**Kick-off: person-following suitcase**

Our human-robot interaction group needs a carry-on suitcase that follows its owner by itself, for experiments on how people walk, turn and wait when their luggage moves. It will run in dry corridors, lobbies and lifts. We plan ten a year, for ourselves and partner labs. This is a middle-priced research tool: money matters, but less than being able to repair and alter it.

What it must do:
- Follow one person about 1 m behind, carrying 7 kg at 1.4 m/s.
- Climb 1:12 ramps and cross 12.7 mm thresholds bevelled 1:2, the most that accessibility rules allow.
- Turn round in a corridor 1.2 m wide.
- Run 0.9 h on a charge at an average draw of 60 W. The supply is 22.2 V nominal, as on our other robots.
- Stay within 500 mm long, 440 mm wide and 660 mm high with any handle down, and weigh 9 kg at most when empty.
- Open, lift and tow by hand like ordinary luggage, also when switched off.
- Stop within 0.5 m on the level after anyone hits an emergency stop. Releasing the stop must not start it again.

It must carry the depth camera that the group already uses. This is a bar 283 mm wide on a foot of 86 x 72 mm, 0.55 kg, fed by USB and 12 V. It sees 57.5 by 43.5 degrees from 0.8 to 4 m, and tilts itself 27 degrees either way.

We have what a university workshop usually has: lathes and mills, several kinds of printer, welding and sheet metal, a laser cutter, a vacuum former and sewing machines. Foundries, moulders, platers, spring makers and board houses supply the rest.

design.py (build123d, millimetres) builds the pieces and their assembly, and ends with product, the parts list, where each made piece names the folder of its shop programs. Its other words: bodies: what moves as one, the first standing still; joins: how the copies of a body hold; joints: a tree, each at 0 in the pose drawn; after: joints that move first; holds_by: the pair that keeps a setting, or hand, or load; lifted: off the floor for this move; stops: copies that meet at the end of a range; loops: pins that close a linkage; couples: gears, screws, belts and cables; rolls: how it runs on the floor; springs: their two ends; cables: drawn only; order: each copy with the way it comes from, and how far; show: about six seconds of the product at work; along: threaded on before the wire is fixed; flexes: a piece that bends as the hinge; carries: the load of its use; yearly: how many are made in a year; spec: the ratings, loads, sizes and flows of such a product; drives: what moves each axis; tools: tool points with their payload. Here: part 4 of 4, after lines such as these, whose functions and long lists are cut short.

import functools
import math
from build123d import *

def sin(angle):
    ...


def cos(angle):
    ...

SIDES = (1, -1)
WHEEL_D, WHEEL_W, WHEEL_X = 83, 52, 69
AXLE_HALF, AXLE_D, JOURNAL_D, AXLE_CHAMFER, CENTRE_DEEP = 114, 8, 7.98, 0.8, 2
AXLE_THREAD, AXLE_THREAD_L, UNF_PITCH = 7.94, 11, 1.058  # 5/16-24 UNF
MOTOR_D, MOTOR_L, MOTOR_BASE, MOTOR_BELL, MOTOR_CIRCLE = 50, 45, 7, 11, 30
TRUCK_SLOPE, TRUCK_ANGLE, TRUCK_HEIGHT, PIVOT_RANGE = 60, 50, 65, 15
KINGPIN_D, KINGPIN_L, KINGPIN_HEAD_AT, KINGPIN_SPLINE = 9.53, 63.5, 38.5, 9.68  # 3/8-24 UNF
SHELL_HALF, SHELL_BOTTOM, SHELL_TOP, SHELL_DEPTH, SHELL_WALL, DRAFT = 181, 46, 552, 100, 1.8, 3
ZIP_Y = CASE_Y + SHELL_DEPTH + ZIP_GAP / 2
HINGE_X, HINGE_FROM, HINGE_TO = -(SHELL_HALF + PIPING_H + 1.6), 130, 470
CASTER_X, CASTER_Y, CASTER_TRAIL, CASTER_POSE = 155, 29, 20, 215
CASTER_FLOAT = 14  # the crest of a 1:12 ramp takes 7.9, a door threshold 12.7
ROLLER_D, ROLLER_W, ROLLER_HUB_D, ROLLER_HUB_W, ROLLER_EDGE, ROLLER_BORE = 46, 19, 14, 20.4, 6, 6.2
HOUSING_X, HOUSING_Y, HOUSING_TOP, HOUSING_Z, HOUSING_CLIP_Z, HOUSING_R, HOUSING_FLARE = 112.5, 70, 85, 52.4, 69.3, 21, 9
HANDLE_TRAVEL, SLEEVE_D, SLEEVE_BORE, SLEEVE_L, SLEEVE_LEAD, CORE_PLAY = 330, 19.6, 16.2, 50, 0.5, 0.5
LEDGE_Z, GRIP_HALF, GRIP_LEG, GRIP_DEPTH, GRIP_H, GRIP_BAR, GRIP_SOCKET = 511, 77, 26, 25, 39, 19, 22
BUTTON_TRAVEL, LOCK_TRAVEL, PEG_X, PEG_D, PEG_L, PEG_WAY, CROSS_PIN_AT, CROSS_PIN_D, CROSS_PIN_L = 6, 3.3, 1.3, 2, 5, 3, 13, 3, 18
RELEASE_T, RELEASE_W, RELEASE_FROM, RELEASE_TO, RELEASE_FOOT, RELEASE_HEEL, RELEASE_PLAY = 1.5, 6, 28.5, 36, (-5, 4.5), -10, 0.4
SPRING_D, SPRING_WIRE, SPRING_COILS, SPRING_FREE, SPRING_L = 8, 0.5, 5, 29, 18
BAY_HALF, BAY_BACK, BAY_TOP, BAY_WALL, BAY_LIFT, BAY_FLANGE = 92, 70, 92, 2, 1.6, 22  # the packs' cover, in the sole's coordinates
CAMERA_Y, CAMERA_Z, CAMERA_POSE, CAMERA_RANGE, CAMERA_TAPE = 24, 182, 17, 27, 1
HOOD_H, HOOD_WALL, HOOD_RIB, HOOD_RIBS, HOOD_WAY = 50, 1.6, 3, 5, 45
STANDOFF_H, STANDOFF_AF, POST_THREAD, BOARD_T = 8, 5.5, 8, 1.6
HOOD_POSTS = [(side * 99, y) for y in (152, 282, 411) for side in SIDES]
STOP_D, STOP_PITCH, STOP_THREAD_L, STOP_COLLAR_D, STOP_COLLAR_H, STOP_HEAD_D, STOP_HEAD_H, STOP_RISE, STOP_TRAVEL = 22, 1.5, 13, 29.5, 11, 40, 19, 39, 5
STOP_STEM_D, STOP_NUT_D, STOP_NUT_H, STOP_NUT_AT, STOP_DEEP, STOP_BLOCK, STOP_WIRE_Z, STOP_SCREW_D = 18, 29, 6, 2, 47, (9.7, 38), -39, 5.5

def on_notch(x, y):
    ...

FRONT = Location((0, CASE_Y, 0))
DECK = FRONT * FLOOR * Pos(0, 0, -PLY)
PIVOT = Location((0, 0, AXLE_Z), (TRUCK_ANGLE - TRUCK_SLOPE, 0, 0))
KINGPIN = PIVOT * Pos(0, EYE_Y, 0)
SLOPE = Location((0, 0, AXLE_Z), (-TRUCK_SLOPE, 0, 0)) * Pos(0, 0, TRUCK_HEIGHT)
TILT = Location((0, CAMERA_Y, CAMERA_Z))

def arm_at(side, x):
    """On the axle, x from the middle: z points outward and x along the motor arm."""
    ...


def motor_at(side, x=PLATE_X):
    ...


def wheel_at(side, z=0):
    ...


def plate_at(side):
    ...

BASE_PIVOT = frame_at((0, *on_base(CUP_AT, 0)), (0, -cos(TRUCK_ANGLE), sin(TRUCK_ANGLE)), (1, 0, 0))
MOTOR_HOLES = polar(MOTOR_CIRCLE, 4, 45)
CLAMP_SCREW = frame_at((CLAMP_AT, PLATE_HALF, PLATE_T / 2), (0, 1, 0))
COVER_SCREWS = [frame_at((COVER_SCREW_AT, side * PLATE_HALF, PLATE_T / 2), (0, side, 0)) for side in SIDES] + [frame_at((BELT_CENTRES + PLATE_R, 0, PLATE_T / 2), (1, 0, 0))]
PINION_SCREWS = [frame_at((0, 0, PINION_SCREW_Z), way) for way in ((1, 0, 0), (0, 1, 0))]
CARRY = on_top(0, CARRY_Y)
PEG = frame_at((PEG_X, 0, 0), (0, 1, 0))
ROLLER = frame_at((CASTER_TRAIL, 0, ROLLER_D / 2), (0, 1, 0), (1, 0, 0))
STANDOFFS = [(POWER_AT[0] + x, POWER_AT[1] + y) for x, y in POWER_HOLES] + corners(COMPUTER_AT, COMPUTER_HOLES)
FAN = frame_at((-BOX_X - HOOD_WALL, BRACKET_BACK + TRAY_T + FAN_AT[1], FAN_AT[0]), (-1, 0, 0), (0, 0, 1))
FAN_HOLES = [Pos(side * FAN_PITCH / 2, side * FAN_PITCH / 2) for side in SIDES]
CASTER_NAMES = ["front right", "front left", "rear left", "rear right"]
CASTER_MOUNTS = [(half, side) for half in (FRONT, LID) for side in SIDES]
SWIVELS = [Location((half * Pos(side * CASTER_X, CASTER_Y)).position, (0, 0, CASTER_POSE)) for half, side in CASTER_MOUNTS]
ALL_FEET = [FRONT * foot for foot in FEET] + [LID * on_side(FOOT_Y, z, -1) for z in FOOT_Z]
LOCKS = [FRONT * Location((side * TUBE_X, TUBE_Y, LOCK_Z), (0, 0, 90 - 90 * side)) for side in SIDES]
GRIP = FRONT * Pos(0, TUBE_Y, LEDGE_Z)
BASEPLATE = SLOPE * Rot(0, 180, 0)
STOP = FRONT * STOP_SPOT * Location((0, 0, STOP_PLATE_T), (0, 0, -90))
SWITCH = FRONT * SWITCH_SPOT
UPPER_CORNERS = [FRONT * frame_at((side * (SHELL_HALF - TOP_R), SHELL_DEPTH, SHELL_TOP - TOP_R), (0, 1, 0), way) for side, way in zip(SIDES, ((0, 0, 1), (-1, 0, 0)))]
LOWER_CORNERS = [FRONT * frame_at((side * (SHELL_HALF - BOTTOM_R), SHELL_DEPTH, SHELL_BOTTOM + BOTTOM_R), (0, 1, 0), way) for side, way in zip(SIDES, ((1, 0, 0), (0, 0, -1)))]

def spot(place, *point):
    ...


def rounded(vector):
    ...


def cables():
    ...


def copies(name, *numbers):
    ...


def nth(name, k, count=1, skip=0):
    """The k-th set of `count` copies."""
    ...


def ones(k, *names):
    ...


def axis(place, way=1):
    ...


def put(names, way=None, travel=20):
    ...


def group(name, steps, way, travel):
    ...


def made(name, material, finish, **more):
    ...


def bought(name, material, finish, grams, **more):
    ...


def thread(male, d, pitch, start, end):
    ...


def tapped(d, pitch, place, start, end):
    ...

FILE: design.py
def motor_parts(k, turning):
    return ones(k, "Motor can", "Motor bell", "Motor shaft") if turning else ones(k, "Motor base", "Motor stator") + nth("Motor bearing", k, 2)


def housing(k):
    return f"{CASTER_NAMES[k].capitalize()} housing-1"


def races(k, which):
    """The inner or the outer rings of the bearings in a rear caster."""
    return nth(f"Swivel {which} ring", k - 2, 2) if k > 1 else []


def swivel_spacer_of(k):
    return ones(k - 2, "Swivel spacer") if k > 1 else []


def fork_and_stem(k):
    return ones(k, "Front fork", "Front stem") if k < 2 else ones(k - 2, "Caster fork", "Caster stem")


def stem_keeper(k):
    return ones(k + 8, "Washer") + ones(k + 4, "Stem screw") if k < 2 else ones(k - 2, "Stem clip")

def drive_steps(k, side):
    # Screws in metal threads go in with medium thread locker, which no join names
    out, inward, ahead, arm = (side, 0, 0), (-side, 0, 0), axis(plate_at(1) * CLAMP_SCREW), arm_at(side, 0)
    bearings = [ones(n, "Bearing inner ring", "Bearing outer ring") for n in (2 * k, 2 * k + 1)]
    motor = [put(ones(k, "Motor plate")), put(motor_parts(k, False) + motor_parts(k, True), inward, 40), put(nth("Motor screw", k, 4), out)]
    wheel = [put(ones(k, "Wheel core", "Tyre")), put(bearings[0], inward), put(ones(k, "Bearing spacer"), out, 40), put(bearings[1], out, 30), put(ones(k, "Wheel pulley"), inward),
             put(nth("Lock nut", k, 3, 8), inward), put(ones(k, "Wheel ring"), out), put(nth("Wheel bolt", k, 3), out, 65), {"put": ones(k, "Belt"), "in_place": "threaded"}]
    return [*group(f"motor {k + 1}", motor, out, 120), put(ones(k, "Clamp screw"), ahead, 35), put(ones(k, "Belt guard"), out, 40),
            *[put(name, axis(arm * hole), 10) for name, hole in zip(nth("Guard screw", k, 2), COVER_SCREWS)], put(ones(2 * k, "Speed washer"), out, 45),
            *group(f"wheel {k + 1}", wheel, out, 65), put(ones(2 * k + 1, "Speed washer"), out, 25), put(ones(k, "Axle nut"), out, 25), put(ones(k, "Motor pulley"), out, 70),
            *[put(name, axis(motor_at(side) * hole), 8) for name, hole in zip(nth("Set screw", k, 2), PINION_SCREWS)],
            put(ones(k, "Belt cover"), out, 80), put(ones(k, "Cover screw"), axis(arm * COVER_SCREWS[2]), 12)]


def caster_steps(k):
    (half, side), pin, (body, stem), up, down = CASTER_MOUNTS[k], SWIVELS[k] * ROLLER, fork_and_stem(k), (0, 0, 1), (0, 0, -1)
    fork = [put(body), put(stem, up), put(ones(k, "Stem screw"), down, 60), put(ones(k, "Caster wheel"), down, 50),
            put(ones(k, "Caster pin"), axis(pin), 35), put(ones(k, "Pin washer"), axis(pin, -1), 12), put(ones(k, "Pin screw"), axis(pin, -1), 12)]
    if k < 2:
        lower, upper = nth("Stem bush", k, 2)
        caster = [put(lower, down, 40), put(upper, up, 40), *group(f"fork {k + 1}", fork, down, 110), *[put(name, up, 40) for name in stem_keeper(k)]]
    else:
        lower, upper = zip(races(k, "inner"), races(k, "outer"))
        caster = [put(list(lower), down, 30), put(swivel_spacer_of(k), up, 35), put(list(upper), up, 30), *group(f"fork {k + 1}", fork, down, 25),
                  {"put": stem_keeper(k), "path": [[side * 10, 0, 0], [0, 0, 25]]}]
    return [*group(f"caster {k + 1}", [put(housing(k)), *caster], down, 125), put(nth("Long screw", k, 3), axis(half * on_notch(0, 0), -1))]


def lock_steps(k, side):
    down, across = (0, 0, -1), (0, side, 0)
    core = [put(ones(k, "Lock core")), put(ones(k, "Lock spring"), across)]
    drawn_in = {name: [-side * LOCK_TRAVEL, 0, 0] for name in ones(k, "Lock pin", "Lock peg")}
    return [put(ones(k, "Slide sleeve"), down, 60), *group(f"core {k + 1}", core, down, 60), put(ones(k, "Cross pin"), across, 25), put(ones(k, "Lock pin"), (side, 0, 0)),
            put(ones(k, "Lock peg"), across), {**put(ones(k, "Outer tube"), down, 400), "aside": drawn_in}]


def switch_box_steps():
    fan = FRONT * FAN
    nuts = [put(name, (spot(fan * hole, 0, 0, 0) - fan.position).normalized(), 10) for name, hole in zip(nth("Fan nut", 0, 2), FAN_HOLES)]
    box = [put("Switch box-1"), put(ones(0, "Fan frame", "Fan rotor"), axis(fan), 80), *nuts, put(nth("Fan screw", 0, 2), axis(fan, -1))]
    return [{"group": "switch box", "steps": box}, {"put": ["@switch box"], "path": [[0, 2.5, 0], [4, 0, -3.5], [0, 160, 0]]}, put(copies("Short screw", 9, 10), axis(SWITCH), 12)]


def shell_steps(k):
    out, rim = ALL_FEET[2 * k], (0, 1 - 2 * k, 0)
    return [*caster_steps(2 * k), *caster_steps(2 * k + 1), put(nth("Side foot", k, 2), axis(out)), put(nth("Short screw", k, 4), axis(out, -1), 12),
            put(ones(k, "Piping"), rim), put((ones(0, "Front zip tape", "Zip pull"), "Lid zip tape-1")[k], rim, 40)]


def assembly_order():
    right, up, down, back, ahead, kingpin, ply_back = (1, 0, 0), (0, 0, 1), (0, 0, -1), (0, 1, 0), (0, -1, 0), axis(KINGPIN), axis(SLOPE)
    pivot, under = axis(BASEPLATE * BASE_PIVOT), axis(DECK, -1)
    hanger = [put("Hanger-1"), put("Pivot pin-1", Vector(pivot) * -1), put("Axle-1", right, 200), put("Upper bushing-1", kingpin), put("Cup washer-1", kingpin)]
    truck = [put("Baseplate-1"), put("Pivot cup-1", pivot), *group("hanger", hanger, pivot, 60), put("Kingpin-1", kingpin, 70),
             *[put(name, axis(KINGPIN, -1), 25) for name in ("Lower bushing-1", "Cup washer-2", "Kingpin nut-1")], *drive_steps(0, 1), *drive_steps(1, -1)]
    handle = [put("Release bar-1"), put("Handle button-1", up), put(copies("Inner tube", 1, 2), down, 420), put("Grip front-1", ahead), put("Grip back-1", back),
              put(copies("Long screw", 21, 22), back, 25)]
    trolley = [put("Bezel-1"), *group("pull handle", handle, up, 400), *lock_steps(0, 1), *lock_steps(1, -1)]
    inside_tower = [{"put": copies(name, *row), "path": [rounded(Vector(ply_back) * 10), *way]} for name in ("Washer", "Lock nut")
                    for row, way in (((1, 2), [[0, 90, 0]]), ((3, 4), [[0, 0, 80], [0, 60, 0]]))]
    rim = [put(f"{row} rim corner-{k + 1}", (spot(place, -1, -1, 0) - place.position).normalized(), 25) for row, places in (("Upper", UPPER_CORNERS), ("Lower", LOWER_CORNERS)) for k, place in enumerate(places)]
    stop = [put("Stop plate-1", axis(STOP)), put(ones(0, "Stop button body", "Stop button head"), axis(STOP), 45),
            *[put(name, axis(STOP, -1), 25) for name in ones(0, "Stop seat", "Stop button nut", "Stop button contacts")]]
    front = [put("Front shell-1"), *shell_steps(0), put("Handle backing-1", Vector(0, 1, -0.2).normalized(), 130), put("Carry handle-1", axis(CARRY)),
             put(nth("Long screw", 0, 4, 12), axis(CARRY, -1)), put("Low grip-1", ahead), put(copies("Tube bracket", 1, 2), back, 130), put(copies("Long screw", 17, 18), back, 45),
             *group("trolley", trolley, up, 440), put(copies("Long screw", 19, 20), back), *stop, put("Main switch-1", axis(SWITCH), 30), *rim]
    boards, posts = len(STANDOFFS), len(HOOD_POSTS)
    tray = [put("Tray-1"), put(nth("Standoff", 0, boards) + nth("Hood post", 0, posts), back), put(nth("Standoff screw", 0, boards + posts), ahead, 12),
            *group("knees", [put("Sole-1"), put(copies("Knee", 1, 2), axis(DECK))], Vector(ahead), 30), put(ones(0, "Power board", "Computer"), back),
            put(nth("Board screw", 0, boards), back, 10), put(nth("USB plug", 0, 3) + ["Power plug-1"], down, 15), put(copies("Motor controller", 1, 2), back),
            {"put": nth("Cable tie", 0, 4), "in_place": "tied"}]
    packs = [step for k, side in enumerate(SIDES) for step in (put(ones(k, "Pack pad"), (side, 0, 0)), put(ones(k, "Battery pack"), back, 150))]
    return [put("Cheek-2"), put(ones(0, "Shelf", "Truck plate", "Deck"), right), put("End rib-1", right), put("Cheek-1", right),
            *group("truck", truck, axis(SLOPE, -1), 80), put(nth("Truck screw", 0, 4), axis(SLOPE, -1), 22), *inside_tower,
            put("Riser-1", axis(DECK)), *group("front half", front, axis(DECK), 130), *group("tray", tray, (0, cos(DRAFT), sin(DRAFT)), 150), put(nth("Long screw", 0, 4, 22), back),
            put(nth("Washer", 1, 4), under), put(nth("Deck bolt", 0, 4), under, 35), put(nth("Large washer", 0, 4), axis(DECK)), put(nth("Lock nut", 1, 4), axis(DECK)),
            put(copies("Grommet", 1, 2), axis(DECK)), put("Camera pad-1", up), put(CAMERA_FIXED + CAMERA_BAR, up, 40), put("Cable tape-1", under, 30),
            put("Fuse holder-1", axis(DECK), 30), *switch_box_steps(), put("Hood-1", back, 130), put(nth("Board screw", 0, 4, boards), back, 10),
            *packs, {"put": copies("Pack strap", 1, 2), "in_place": "wound"}, {"put": ["Battery cover-1"], "path": [[0, 0, BAY_LIFT], [0, 150, 0]]}, put(nth("Thumb screw", 0, 2), back, 12),
            *group("lid", [put("Lid shell-1"), *shell_steps(1), put("Divider zip-1", ahead, 50), put("Divider-1", ahead, 50)], back, 150), put("Lid hinge-1", (-1, 0, 0))]


MOTOR = "brushless outrunner motor 5045, 200 KV, 25 A, Hall sensors, 8 mm shaft"
CAMERA = "depth camera with tilt gear motor, USB 2.0, 12 V 1 A"
LONGBOARD_WHEEL = "longboard wheel 83 x 52, 78A, six-hole core"
STOP_BUTTON = "emergency stop button 22 mm, 40 mm head, twist release, 1 NC"
AXIAL_FAN = "axial fan 40 x 40 x 20, 12 V, 15 m3/h"
ZIP = "coil zip No. 10, stringer with gusset, slider and ring pull"
CAMERA_FIXED = ones(0, "Camera stand", "Camera tilt motor")
CAMERA_BAR = ones(0, "Camera shell", "Projector window", "Camera chassis", "Camera boards", "Camera fan") + nth("Camera lens", 0, 2)
BLUE, BLACK, ORIGIN = "#283070 plastic", "#1d1c1a plastic", Location()
DRIVE_SIDES = list(enumerate(zip(("right", "left"), SIDES)))
SWIVEL_JOINTS = [f"{name} swivel" + (".turn" if k < 2 else "") for k, name in enumerate(CASTER_NAMES)]
STRAIGHT = {joint: 90 - CASTER_POSE for joint in SWIVEL_JOINTS}

product = {
    "name": "Person-following suitcase",
    "yearly": 10,
    "pieces": {
        **{key: value for name in ("Cheek", "Shelf", "Truck plate", "Deck", "End rib", "Riser", "Sole", "Knee", "Tray") for key, value in made(name, "plywood", "oak").items()},
        **{key: value for name in ("Belt guard", "Belt cover", "Wheel pulley", "Wheel ring", "Side foot", *[f"{name.capitalize()} housing" for name in CASTER_NAMES], "Caster fork",
                                   "Carry handle", "Low grip", "Tube bracket", "Bezel", "Grip front", "Grip back", "Handle button", "Lock core", "Hood",
                                   "Front fork", "Upper rim corner", "Lower rim corner", "Battery cover", "Switch box", "Stop seat")
           for key, value in made(name, "PA12", BLACK).items()},
        **made("Stop plate", "PA12", "yellow plastic"),
        **made("Pack pad", "foam", "black foam"),
        **made("Camera pad", "foam", "black foam"),
        **made("Lid hinge", "fabric", "black fabric"),
        **made("Divider", "fabric", "grey fabric"),
        **made("Front shell", "ABS", BLUE),
        **made("Lid shell", "ABS", BLUE),
        **made("Baseplate", "aluminium 6061-T6", "aluminium"),
        **made("Hanger", "aluminium A356", "aluminium"),
        **made("Axle", "alloy steel 42CrMo4", "zinc steel", threads=[thread(True, AXLE_THREAD, UNF_PITCH, (0, 0, side * AXLE_HALF), (0, 0, side * (AXLE_HALF - AXLE_THREAD_L))) for side in SIDES]),
        **made("Pivot cup", "acetal (POM)", BLACK),
        **made("Motor plate", "aluminium 6061-T6", "aluminium"),
        **made("Motor pulley", "aluminium 6061-T6", "aluminium"),
        **made("Bearing spacer", "aluminium 6061-T6", "aluminium"),
        **made("Swivel spacer", "aluminium 6061-T6", "aluminium"),
        **made("Caster wheel", "acetal (POM)", BLACK),
        **made("Caster stem", "free-cutting steel 11SMnPb30", "blackened steel"),
        **made("Front stem", "free-cutting steel 11SMnPb30", "blackened steel"),
        **made("Caster pin", "free-cutting steel 11SMnPb30", "blackened steel"),
        **made("Outer tube", "aluminium 6063-T6", "aluminium"),
        **made("Inner tube", "aluminium 6063-T6", "aluminium"),
        **made("Slide sleeve", "acetal (POM)", BLACK),
        **made("Lock pin", "free-cutting steel 11SMnPb30", "blackened steel"),
        **made("Lock spring", "spring steel", "steel"),
        **made("Release bar", "stainless steel 304", "stainless steel"),
        **made("Handle backing", "aluminium 5052-H32", "aluminium"),
        **made("Power board", "FR4", "green"),
        "Battery pack": bought("lithium-polymer battery pack 3S, 11.1 V, 2.6 Ah, hard case, with protection board, thermistor and XT60 plug", "lithium polymer", "#23509a plastic", 190),
        "Fuse holder": bought("in-line holder with cap and 20 A mini blade fuse, on 2 mm2 leads", "PA6", "black plastic", 9),
        "Pack strap": bought("hook-and-loop strap, 25 wide", "webbing", "black fabric", 5, flexible=True),
        "Cable tape": bought("cloth adhesive tape, 50 wide, two turns", "fabric", "#55524c fabric", 4, flexible=True),
        "Kingpin": bought("truck kingpin 3/8-24 UNF x 2 1/2, knurled under its head, grade 8", "steel", "blackened steel", 42, threads=[thread(True, KINGPIN_D, UNF_PITCH, (0, 0, -KINGPIN_L), (0, 0, 20 - KINGPIN_L))]),
        "Kingpin nut": bought("nylon-insert nut 3/8-24 UNF", "steel", "blackened steel", 7, threads=[tapped(KINGPIN_D, UNF_PITCH, ORIGIN, 0, 7)]),
        "Axle nut": bought("nylon-insert nut 5/16-24 UNF", "steel", "blackened steel", 5, threads=[tapped(AXLE_THREAD, UNF_PITCH, ORIGIN, 0, 6)]),
        "Upper bushing": bought("truck bushing, barrel, polyurethane 95A", "rubber", "#c9b42c rubber", 5),
        "Lower bushing": bought("truck bushing, cone, polyurethane 95A", "rubber", "#c9b42c rubber", 4),
        "Cup washer": bought("truck cup washer 3/8 x 1", "steel", "blackened steel", 5),
        "Speed washer": bought("shim ring 8 x 12 x 1", "steel", "steel", 0.5),
        "Motor base": bought(MOTOR, "aluminium", "#8a1f86 paint", 42, threads=[tapped(4, 0.7, Pos(x, y), 0, -MOTOR_BASE) for x, y in MOTOR_HOLES]),
        "Motor stator": bought(MOTOR, "copper on silicon steel", "copper", 135),
        "Motor bearing": bought(MOTOR, "steel", "steel", 4),
        "Motor can": bought(MOTOR, "steel", "chrome", 95),
        "Motor bell": bought(MOTOR, "aluminium", "#8a1f86 paint", 14),
        "Motor shaft": bought(MOTOR, "hardened steel", "steel", 29),
        "Belt": bought("timing belt round-tooth 5 mm, 9 wide, endless, 250 long, 50 teeth", "rubber", "black rubber", 8, flexible=True),
        "Tyre": bought(LONGBOARD_WHEEL, "rubber", "#24221e rubber", 175),
        "Wheel core": bought(LONGBOARD_WHEEL, "PA6-GF30", BLACK, 60),
        "Camera stand": bought(CAMERA, "ABS", "black plastic", 130),
        "Camera tilt motor": bought(CAMERA, "steel and acetal", "steel", 30),
        "Camera shell": bought(CAMERA, "ABS", "black plastic", 150),
        "Projector window": bought(CAMERA, "acrylic", "#3fa9c9 plastic", 1),
        "Camera lens": bought(CAMERA, "acrylic", "#6b6a62 plastic", 1),
        "Camera chassis": bought(CAMERA, "steel and glass", "steel", 130),
        "Camera boards": bought(CAMERA, "FR4", "green plastic", 96),
        "Camera fan": bought(CAMERA, "PBT", "black plastic", 8),
        "Piping": bought("U-section edge piping for 2 mm shells, by the metre", "rubber", "#1d1c1a rubber", 70, flexible=True),
        "Front zip tape": bought(ZIP, "fabric", "black fabric", 55, flexible=True),
        "Lid zip tape": bought("coil zip No. 10, plain stringer", "fabric", "black fabric", 22, flexible=True),
        "Zip pull": bought(ZIP, "zinc", "nickel", 7),
        "Divider zip": bought("coil zip No. 5, both stringers and slider", "fabric", "grey fabric", 25, flexible=True),
        "Stem bush": bought("flanged composite bush 8 x 10 x 9.5, flange 15", "mild steel strip with sintered bronze and PTFE lining", "tin-plated steel", 2.75),
        "Large washer": bought("large washer ISO 7093 M5, 15 x 1", "steel", "zinc steel", 1.2),
        "Pin washer": bought("large washer ISO 7093 M4, 12 x 1", "steel", "blackened steel", 0.8),
        "Lock peg": bought("slotted spring pin ISO 8752 2 x 5, heavy duty", "spring steel", "blackened steel", 0.1, flexible=True),
        "Cross pin": bought("slotted spring pin ISO 8752 3 x 18, heavy duty", "spring steel", "blackened steel", 0.6, flexible=True),
        "Grommet": bought("open snap bush for a 20 mm hole, nylon, panel to 2 mm", "PA6", "black plastic", 1),
        "Stop button body": bought(STOP_BUTTON, "PA6", "black plastic", 14, threads=[thread(True, STOP_D, STOP_PITCH, (0, 0, -STOP_THREAD_L), (0, 0, -0.5))]),
        "Stop button head": bought(STOP_BUTTON, "PA6", "red plastic", 14),
        "Stop button nut": bought(STOP_BUTTON, "PA6", "grey plastic", 4, threads=[tapped(STOP_D, STOP_PITCH, ORIGIN, -STOP_NUT_AT, -STOP_NUT_AT - STOP_NUT_H)]),
        "Stop button contacts": bought(STOP_BUTTON, "PA6", "grey plastic", 17),
        "Fan frame": bought(AXIAL_FAN, "PBT", "black plastic", 16.2),
        "Fan rotor": bought(AXIAL_FAN, "PBT", "dark grey plastic", 11.2),
        "USB plug": bought("USB plug, USB-A, moulded on its lead", "PVC and steel", "black plastic", 6),
        "Power plug": bought("DC plug 5.5 x 2.1, 5 A, moulded on its lead", "PVC and brass", "black plastic", 5),
        "Thumb screw": bought("knurled thumb screw M3 x 8, with collar, head 12 x 7.5", "stainless steel 303", "stainless steel", 3.6, threads=[thread(True, 3, 0.5, (0, 0, 0), (0, 0, -8))]),
        "Main switch": bought("round rocker switch, hole 23, on-off, 16 A", "PA6", "black plastic", 7),
        "Computer": bought("single-board computer, 8 cores, 2 GB, 3 USB, with fan, 5 V 4 A", "FR4", "#1f4a8a plastic", 60),
        "Motor controller": bought("brushless speed controller, 8 to 60 V, 50 A, Hall inputs, USB", "FR4", "black plastic", 70),
        "Cable tie": bought("cable tie 3.6 x 200, nylon, 180 N", "PA6", "black plastic", 1, flexible=True),
        "Standoff": bought("hexagon standoff M3 x 8, female-female, 5.5 across flats, brass", "brass", "brass", 1.4,
                           threads=[tapped(3, 0.5, ORIGIN, end, STANDOFF_H / 2) for end in (0, STANDOFF_H)]),
        "Hood post": bought("hexagon standoff M3 x 50, female-female, 5.5 across flats, brass", "brass", "brass", 10.4,
                            threads=[tapped(3, 0.5, ORIGIN, 0, POST_THREAD), tapped(3, 0.5, ORIGIN, HOOD_H, HOOD_H - POST_THREAD)]),
        **{name: {"bought": size} for name, size in {
            "Deck bolt": "ISO7380 M5x30", "Truck screw": "ISO7380 M5x20", "Washer": "ISO7089 M5", "Lock nut": "ISO7040 M5", "Pivot pin": "ISO2338 10x26", "Clamp screw": "ISO7380 M4x30",
            "Motor screw": "ISO7380 M4x14", "Set screw": "ISO4026 M4x4", "Guard screw": "ISO7380 M3x6", "Cover screw": "ISO7380 M3x8", "Wheel bolt": "ISO7045 M5x60",
            "Bearing inner ring": "BEARING 608", "Bearing outer ring": "BEARING 608", "Swivel inner ring": "BEARING 698", "Swivel outer ring": "BEARING 698",
            "Short screw": "TAPPING 3.5x9.5", "Long screw": "TAPPING 3.5x13", "Stem clip": "DIN6799 6", "Stem screw": "ISO7380 M5x12", "Pin screw": "ISO7380 M4x8",
            "Standoff screw": "ISO7045 M3x8", "Board screw": "ISO7045 M3x5", "Fan screw": "ISO7045 M3x8", "Fan nut": "ISO4032 M3"}.items()},
    },
    "bodies": {
        "frame": ["Deck-1"],
        "truck": ones(0, "Hanger", "Pivot pin", "Axle") + [
            name for k in (0, 1) for name in ones(k, "Motor plate", "Clamp screw", "Belt", "Belt guard", "Belt cover", "Cover screw", "Bearing spacer", "Axle nut") + motor_parts(k, False)
            + nth("Motor screw", k, 4) + nth("Guard screw", k, 2) + nth("Bearing inner ring", k, 2) + nth("Speed washer", k, 2)],
        **{f"{name} wheel": ones(k, "Tyre", "Wheel core", "Wheel pulley", "Wheel ring") + nth("Wheel bolt", k, 3) + nth("Lock nut", k, 3, 8) + nth("Bearing outer ring", k, 2) for k, (name, side) in DRIVE_SIDES},
        **{f"{name} rotor": motor_parts(k, True) + ones(k, "Motor pulley") + nth("Set screw", k, 2) for k, (name, side) in DRIVE_SIDES},
        "camera": CAMERA_BAR,
        "lid": ones(0, "Lid shell", "Lid zip tape", "Divider", "Divider zip") + ["Piping-2", housing(2), housing(3)] + races(2, "outer") + races(3, "outer") + nth("Side foot", 1, 2)
        + nth("Short screw", 1, 4) + nth("Long screw", 1, 6),
        **{f"{name} fork": fork_and_stem(k) + stem_keeper(k) + ones(k, "Stem screw", "Caster pin", "Pin washer", "Pin screw") + races(k, "inner") + swivel_spacer_of(k)
           for k, name in enumerate(CASTER_NAMES)},
        **{f"{name} caster wheel": ones(k, "Caster wheel") for k, name in enumerate(CASTER_NAMES)},
        "handle": ones(0, "Grip front", "Grip back") + copies("Long screw", 21, 22) + [name for k in (0, 1) for name in ones(k, "Inner tube", "Slide sleeve", "Lock core", "Cross pin", "Lock spring")],
        "handle button": ones(0, "Release bar", "Handle button"),
        **{f"{name} lock": ones(k, "Lock pin", "Lock peg") for k, (name, side) in DRIVE_SIDES},
        "stop button": ["Stop button head-1"],
        "fan": ["Fan rotor-1"],
    },
    "joins": [
        *[[panel, cheek, "glue"] for panel in ones(0, "Shelf", "Truck plate", "Deck", "End rib") for cheek in copies("Cheek", 1, 2)],
        *[[panel, knee, "glue"] for panel in ones(0, "Sole", "Tray") for knee in copies("Knee", 1, 2)],
        *[[*ones(k, "Pack pad", "Knee"), "glue"] for k in (0, 1)], ["Camera pad-1", "Shelf-1", "glue"], ["Camera stand-1", "Camera pad-1", "glue"],
        *[["Cable tape-1", cheek, "glue"] for cheek in copies("Cheek", 1, 2)],
        # The straps close by hook and loop, and the cable ties by their ratchets
        *[[*ones(k, "Pack strap", name), "tie"] for k in (0, 1) for name in ("Knee", "Battery pack")],
        ["Pivot pin-1", "Hanger-1", "press"], ["Kingpin-1", "Baseplate-1", "press"], ["Axle-1", "Hanger-1", "glue"],
        *[[name, housing(k), "glue"] for k in (2, 3) for name in races(k, "outer")],
        *[[*ones(k, "Motor plate"), "Hanger-1", "clamp"] for k in (0, 1)],
        *[[*ones(k, "Bearing outer ring"), *ones(k // 2, "Wheel core"), "press"] for k in range(4)],
        ["Piping-1", "Front shell-1", "sew"], ["Piping-2", "Lid shell-1", "sew"], ["Front zip tape-1", "Piping-1", "sew"], ["Lid zip tape-1", "Piping-2", "sew"],
        ["Lid hinge-1", "Piping-1", "sew"], ["Lid hinge-1", "Piping-2", "sew"], ["Divider zip-1", "Piping-2", "sew"], ["Divider-1", "Divider zip-1", "sew"],
        *[[name, "Front shell-1", "glue"] for k in (0, 1) for name in ones(k, "Upper rim corner", "Lower rim corner")],
        *[[name, housing(k), "press"] for k in (0, 1) for name in nth("Stem bush", k, 2)],
        *[[name, "Computer-1", "press"] for name in nth("USB plug", 0, 3) + ["Power plug-1"]], ["Fuse holder-1", "Sole-1", "glue"],
        *[[*ones(k, "Outer tube"), "Bezel-1", "glue"] for k in (0, 1)],
        *[[*ones(k, *pair), "press"] for k in (0, 1) for pair in (("Cross pin", "Slide sleeve"), ("Cross pin", "Inner tube"), ("Cross pin", "Lock core"), ("Lock peg", "Lock pin"))],
        ["Handle button-1", "Release bar-1", "glue"],
        *[[name, "Front shell-1", "snap"] for name in ("Main switch-1", "Grommet-1", "Grommet-2")],
        *[[*ones(k, "Cable tie"), name, "tie"] for k in range(4) for name in ("Tray-1", f"Motor controller-{2 - k // 2}")],
    ],
    "joints": [
        # The bushings are drawn as the kingpin's nut squeezes them; they centre the truck, and give a further quarter of their height at the end of its range.
        {"name": "truck pivot", "type": "hinge", "on": "frame", "moves": "truck", "at": rounded(PIVOT.position), "axis": axis(BASEPLATE * BASE_PIVOT, -1), "range": [-PIVOT_RANGE, PIVOT_RANGE],
         "holds_by": ["Upper bushing-1", "Hanger-1"], "lifted": True},
        *[{"name": f"{name} wheel", "type": "hinge", "on": "truck", "moves": f"{name} wheel", "at": rounded(wheel_at(side, WHEEL_W / 2).position), "axis": [1, 0, 0]} for k, (name, side) in DRIVE_SIDES],
        *[{"name": f"{name} motor", "type": "hinge", "on": "truck", "moves": f"{name} rotor", "at": rounded(motor_at(side).position), "axis": [1, 0, 0]} for k, (name, side) in DRIVE_SIDES],
        {"name": "camera tilt", "type": "hinge", "on": "frame", "moves": "camera", "at": rounded(TILT.position), "axis": [1, 0, 0], "range": [CAMERA_POSE - CAMERA_RANGE, CAMERA_POSE + CAMERA_RANGE]},
        {"name": "lid", "type": "hinge", "on": "frame", "moves": "lid", "at": [HINGE_X, ZIP_Y, (HINGE_FROM + HINGE_TO) / 2], "axis": [0, 0, 1], "range": [0, 180], "flexes": "Lid hinge-1",
         "holds_by": ["Front zip tape-1", "Lid zip tape-1"], "after": STRAIGHT},
        *[{"name": f"{name} swivel", "moves": f"{name} fork", "at": rounded(spot(SWIVELS[k], 0, 0, HOUSING_Z)), "axis": [0, 0, 1],
           **({"type": "turn-slide", "on": "frame", "range": [0, CASTER_FLOAT], "holds_by": "load"} if k < 2 else {"type": "hinge", "on": "lid"})} for k, name in enumerate(CASTER_NAMES)],
        *[{"name": f"{name} caster", "type": "hinge", "on": f"{name} fork", "moves": f"{name} caster wheel", "at": rounded((SWIVELS[k] * ROLLER).position), "axis": axis(SWIVELS[k] * ROLLER, -1)} for k, name in enumerate(CASTER_NAMES)],
        {"name": "handle", "type": "slide", "on": "frame", "moves": "handle", "at": rounded(GRIP.position), "axis": [0, 0, 1], "range": [0, HANDLE_TRAVEL],
         "holds_by": ["Lock pin-1", "Outer tube-1"], "after": {"handle button": BUTTON_TRAVEL, "right lock": LOCK_TRAVEL, "left lock": LOCK_TRAVEL}},
        {"name": "handle button", "type": "slide", "on": "handle", "moves": "handle button", "at": rounded(spot(GRIP, 0, 0, GRIP_H)), "axis": [0, 0, -1], "range": [0, BUTTON_TRAVEL]},
        *[{"name": f"{name} lock", "type": "slide", "on": "handle", "moves": f"{name} lock", "at": rounded(LOCKS[k].position), "axis": [-side, 0, 0], "range": [0, LOCK_TRAVEL]} for k, (name, side) in DRIVE_SIDES],
        {"name": "stop button", "type": "slide", "on": "frame", "moves": "stop button", "at": rounded(spot(STOP, 0, 0, STOP_RISE)), "axis": axis(STOP, -1), "range": [0, STOP_TRAVEL]},
        {"name": "fan", "type": "hinge", "on": "frame", "moves": "fan", "at": rounded((FRONT * FAN).position), "axis": axis(FRONT * FAN)},
    ],
    "stops": [
        {"joint": "handle", "at": 0, "between": ["Grip front-1", "Bezel-1"]}, {"joint": "handle", "at": HANDLE_TRAVEL, "between": ["Slide sleeve-1", "Bezel-1"]},
        {"joint": "handle button", "at": 0, "between": ["Release bar-1", "Cross pin-1"]}, {"joint": "handle button", "at": BUTTON_TRAVEL, "between": ["Release bar-1", "Grip front-1"]},
        *[{"joint": f"{CASTER_NAMES[k]} swivel.slide", "at": CASTER_FLOAT, "between": ones(k, "Front fork") + ones(2 * k, "Stem bush")} for k in (0, 1)],
    ],
    "loops": [{"type": "slot", "between": ["handle button", f"{name} lock"], "at": rounded((LOCKS[k] * PEG).position), "axis": [0, 1, 0],
               "along": rounded(Vector(-side * LOCK_TRAVEL, 0, BUTTON_TRAVEL).normalized())} for k, (name, side) in DRIVE_SIDES],
    "springs": [{"copy": f"Lock spring-{k + 1}", "from": ["handle", rounded(spot(lock, 0, 0, RELEASE_HEEL - SPRING_L))], "to": ["handle button", rounded(spot(lock, 0, 0, RELEASE_HEEL))]}
                for k, lock in enumerate(LOCKS)],
    "couples": [{"follows": f"{name} motor", "drive": f"{name} wheel", "between": ones(k, "Motor pulley", "Wheel pulley"), "belt": f"Belt-{k + 1}"} for k, (name, side) in DRIVE_SIDES],
    "rolls": {"along": [0, -1, 0], "wheels": [[f"{name} wheel", f"Tyre-{k + 1}"] for k, (name, side) in DRIVE_SIDES]},
    # Each motor gives 0.048 N m an ampere: 10 A lasting and 20 A for moments, through 36 : 14 teeth at 95 %. 1930 degrees a second are 1.4 m/s.
    # The camera has no brake: the worm of its tilt drive locks itself
    "drives": [
        *[{"joint": f"{name} wheel", "by": ones(k, "Motor stator", "Motor can"), "rated": 1.15, "peak": 2.3, "speed": 1930} for k, (name, side) in DRIVE_SIDES],
        {"joint": "camera tilt", "by": ["Camera tilt motor-1", "Camera shell-1"], "rated": 0.3, "peak": 0.5, "speed": 20, "brake": True},
    ],
    "tools": [{"on": "Front shell-1", "at": [0, ZIP_Y - 30, 250], "payload_kg": 7}],
    "carries": [{"on": ["Front shell-1"], "newtons": 70}],
    # Rails
    #   22.2 V, 15 A: two 3S packs in series, through a 20 A fuse (blue leads) -> red and black leads -> power board: fuse F1, main switch (two red wires); all 2 mm2
    #   22.2 V drive rail, 10 A: relay K1 -> a red and a black wire of 2 mm2 to each motor controller
    #   5 V, 4 A: converter U1 -> computer and its fan
    #   12 V, 1.3 A: converter U2 -> camera with its fan and tilt motor; the 40 mm fan, 0.1 A; fuse F2, 0.5 A, and the stop button's closed contact (two yellow wires) -> coils of K1 to K4
    # Loads and sensors
    #   each motor: its controller (50 A), by three phase leads (yellow, red, black; 20 A peak); its Hall sensors by the grey lead
    #   each brake: relay K2 or K3 and three resettable fuses of 0.1 ohm that hold 1.85 A, by a grey three-core cable to the controller's phase terminals
    #   each controller and the camera: a USB lead to the computer
    # Stop button, main switch or a flat pack drop K1, and K2 and K3 short the motors: 14 A at 1.4 m/s, a stop in 0.4 m, and a creep of 0.13 m/s down a 1:12 ramp.
    # Towed by its handle without power, the case trips the brakes' fuses and rolls on; they reset when it stands.
    # K4 holds itself and is set only as the main switch is turned on, so releasing the stop button starts nothing. No plug fits a socket of another voltage.
    # Air: side intake -> switch box -> fan -> hood -> battery cover -> holes in the floor; 2 l/s take 25 W away at a rise of 10 K.
    "cables": cables(),
    "order": assembly_order(),
    "show": [
        {"move": {"camera tilt": CAMERA_POSE + 15}, "seconds": 0.8},
        {"move": {"camera tilt": 0, **STRAIGHT}, "seconds": 0.8},
        {"move": {"roll": 700, **{name + " caster": round(math.degrees(700 / (ROLLER_D / 2))) for name in CASTER_NAMES}}, "seconds": 2.4},
        {"move": {"handle button": BUTTON_TRAVEL}, "seconds": 0.4},
        {"move": {"handle": HANDLE_TRAVEL}, "seconds": 1.2},
        {"move": {"handle button": 0}, "seconds": 0.4},
    ],
    "spec": {"grams": 7400, "volts": 22.2, "watts": 60, "run_hours": 0.9},
}
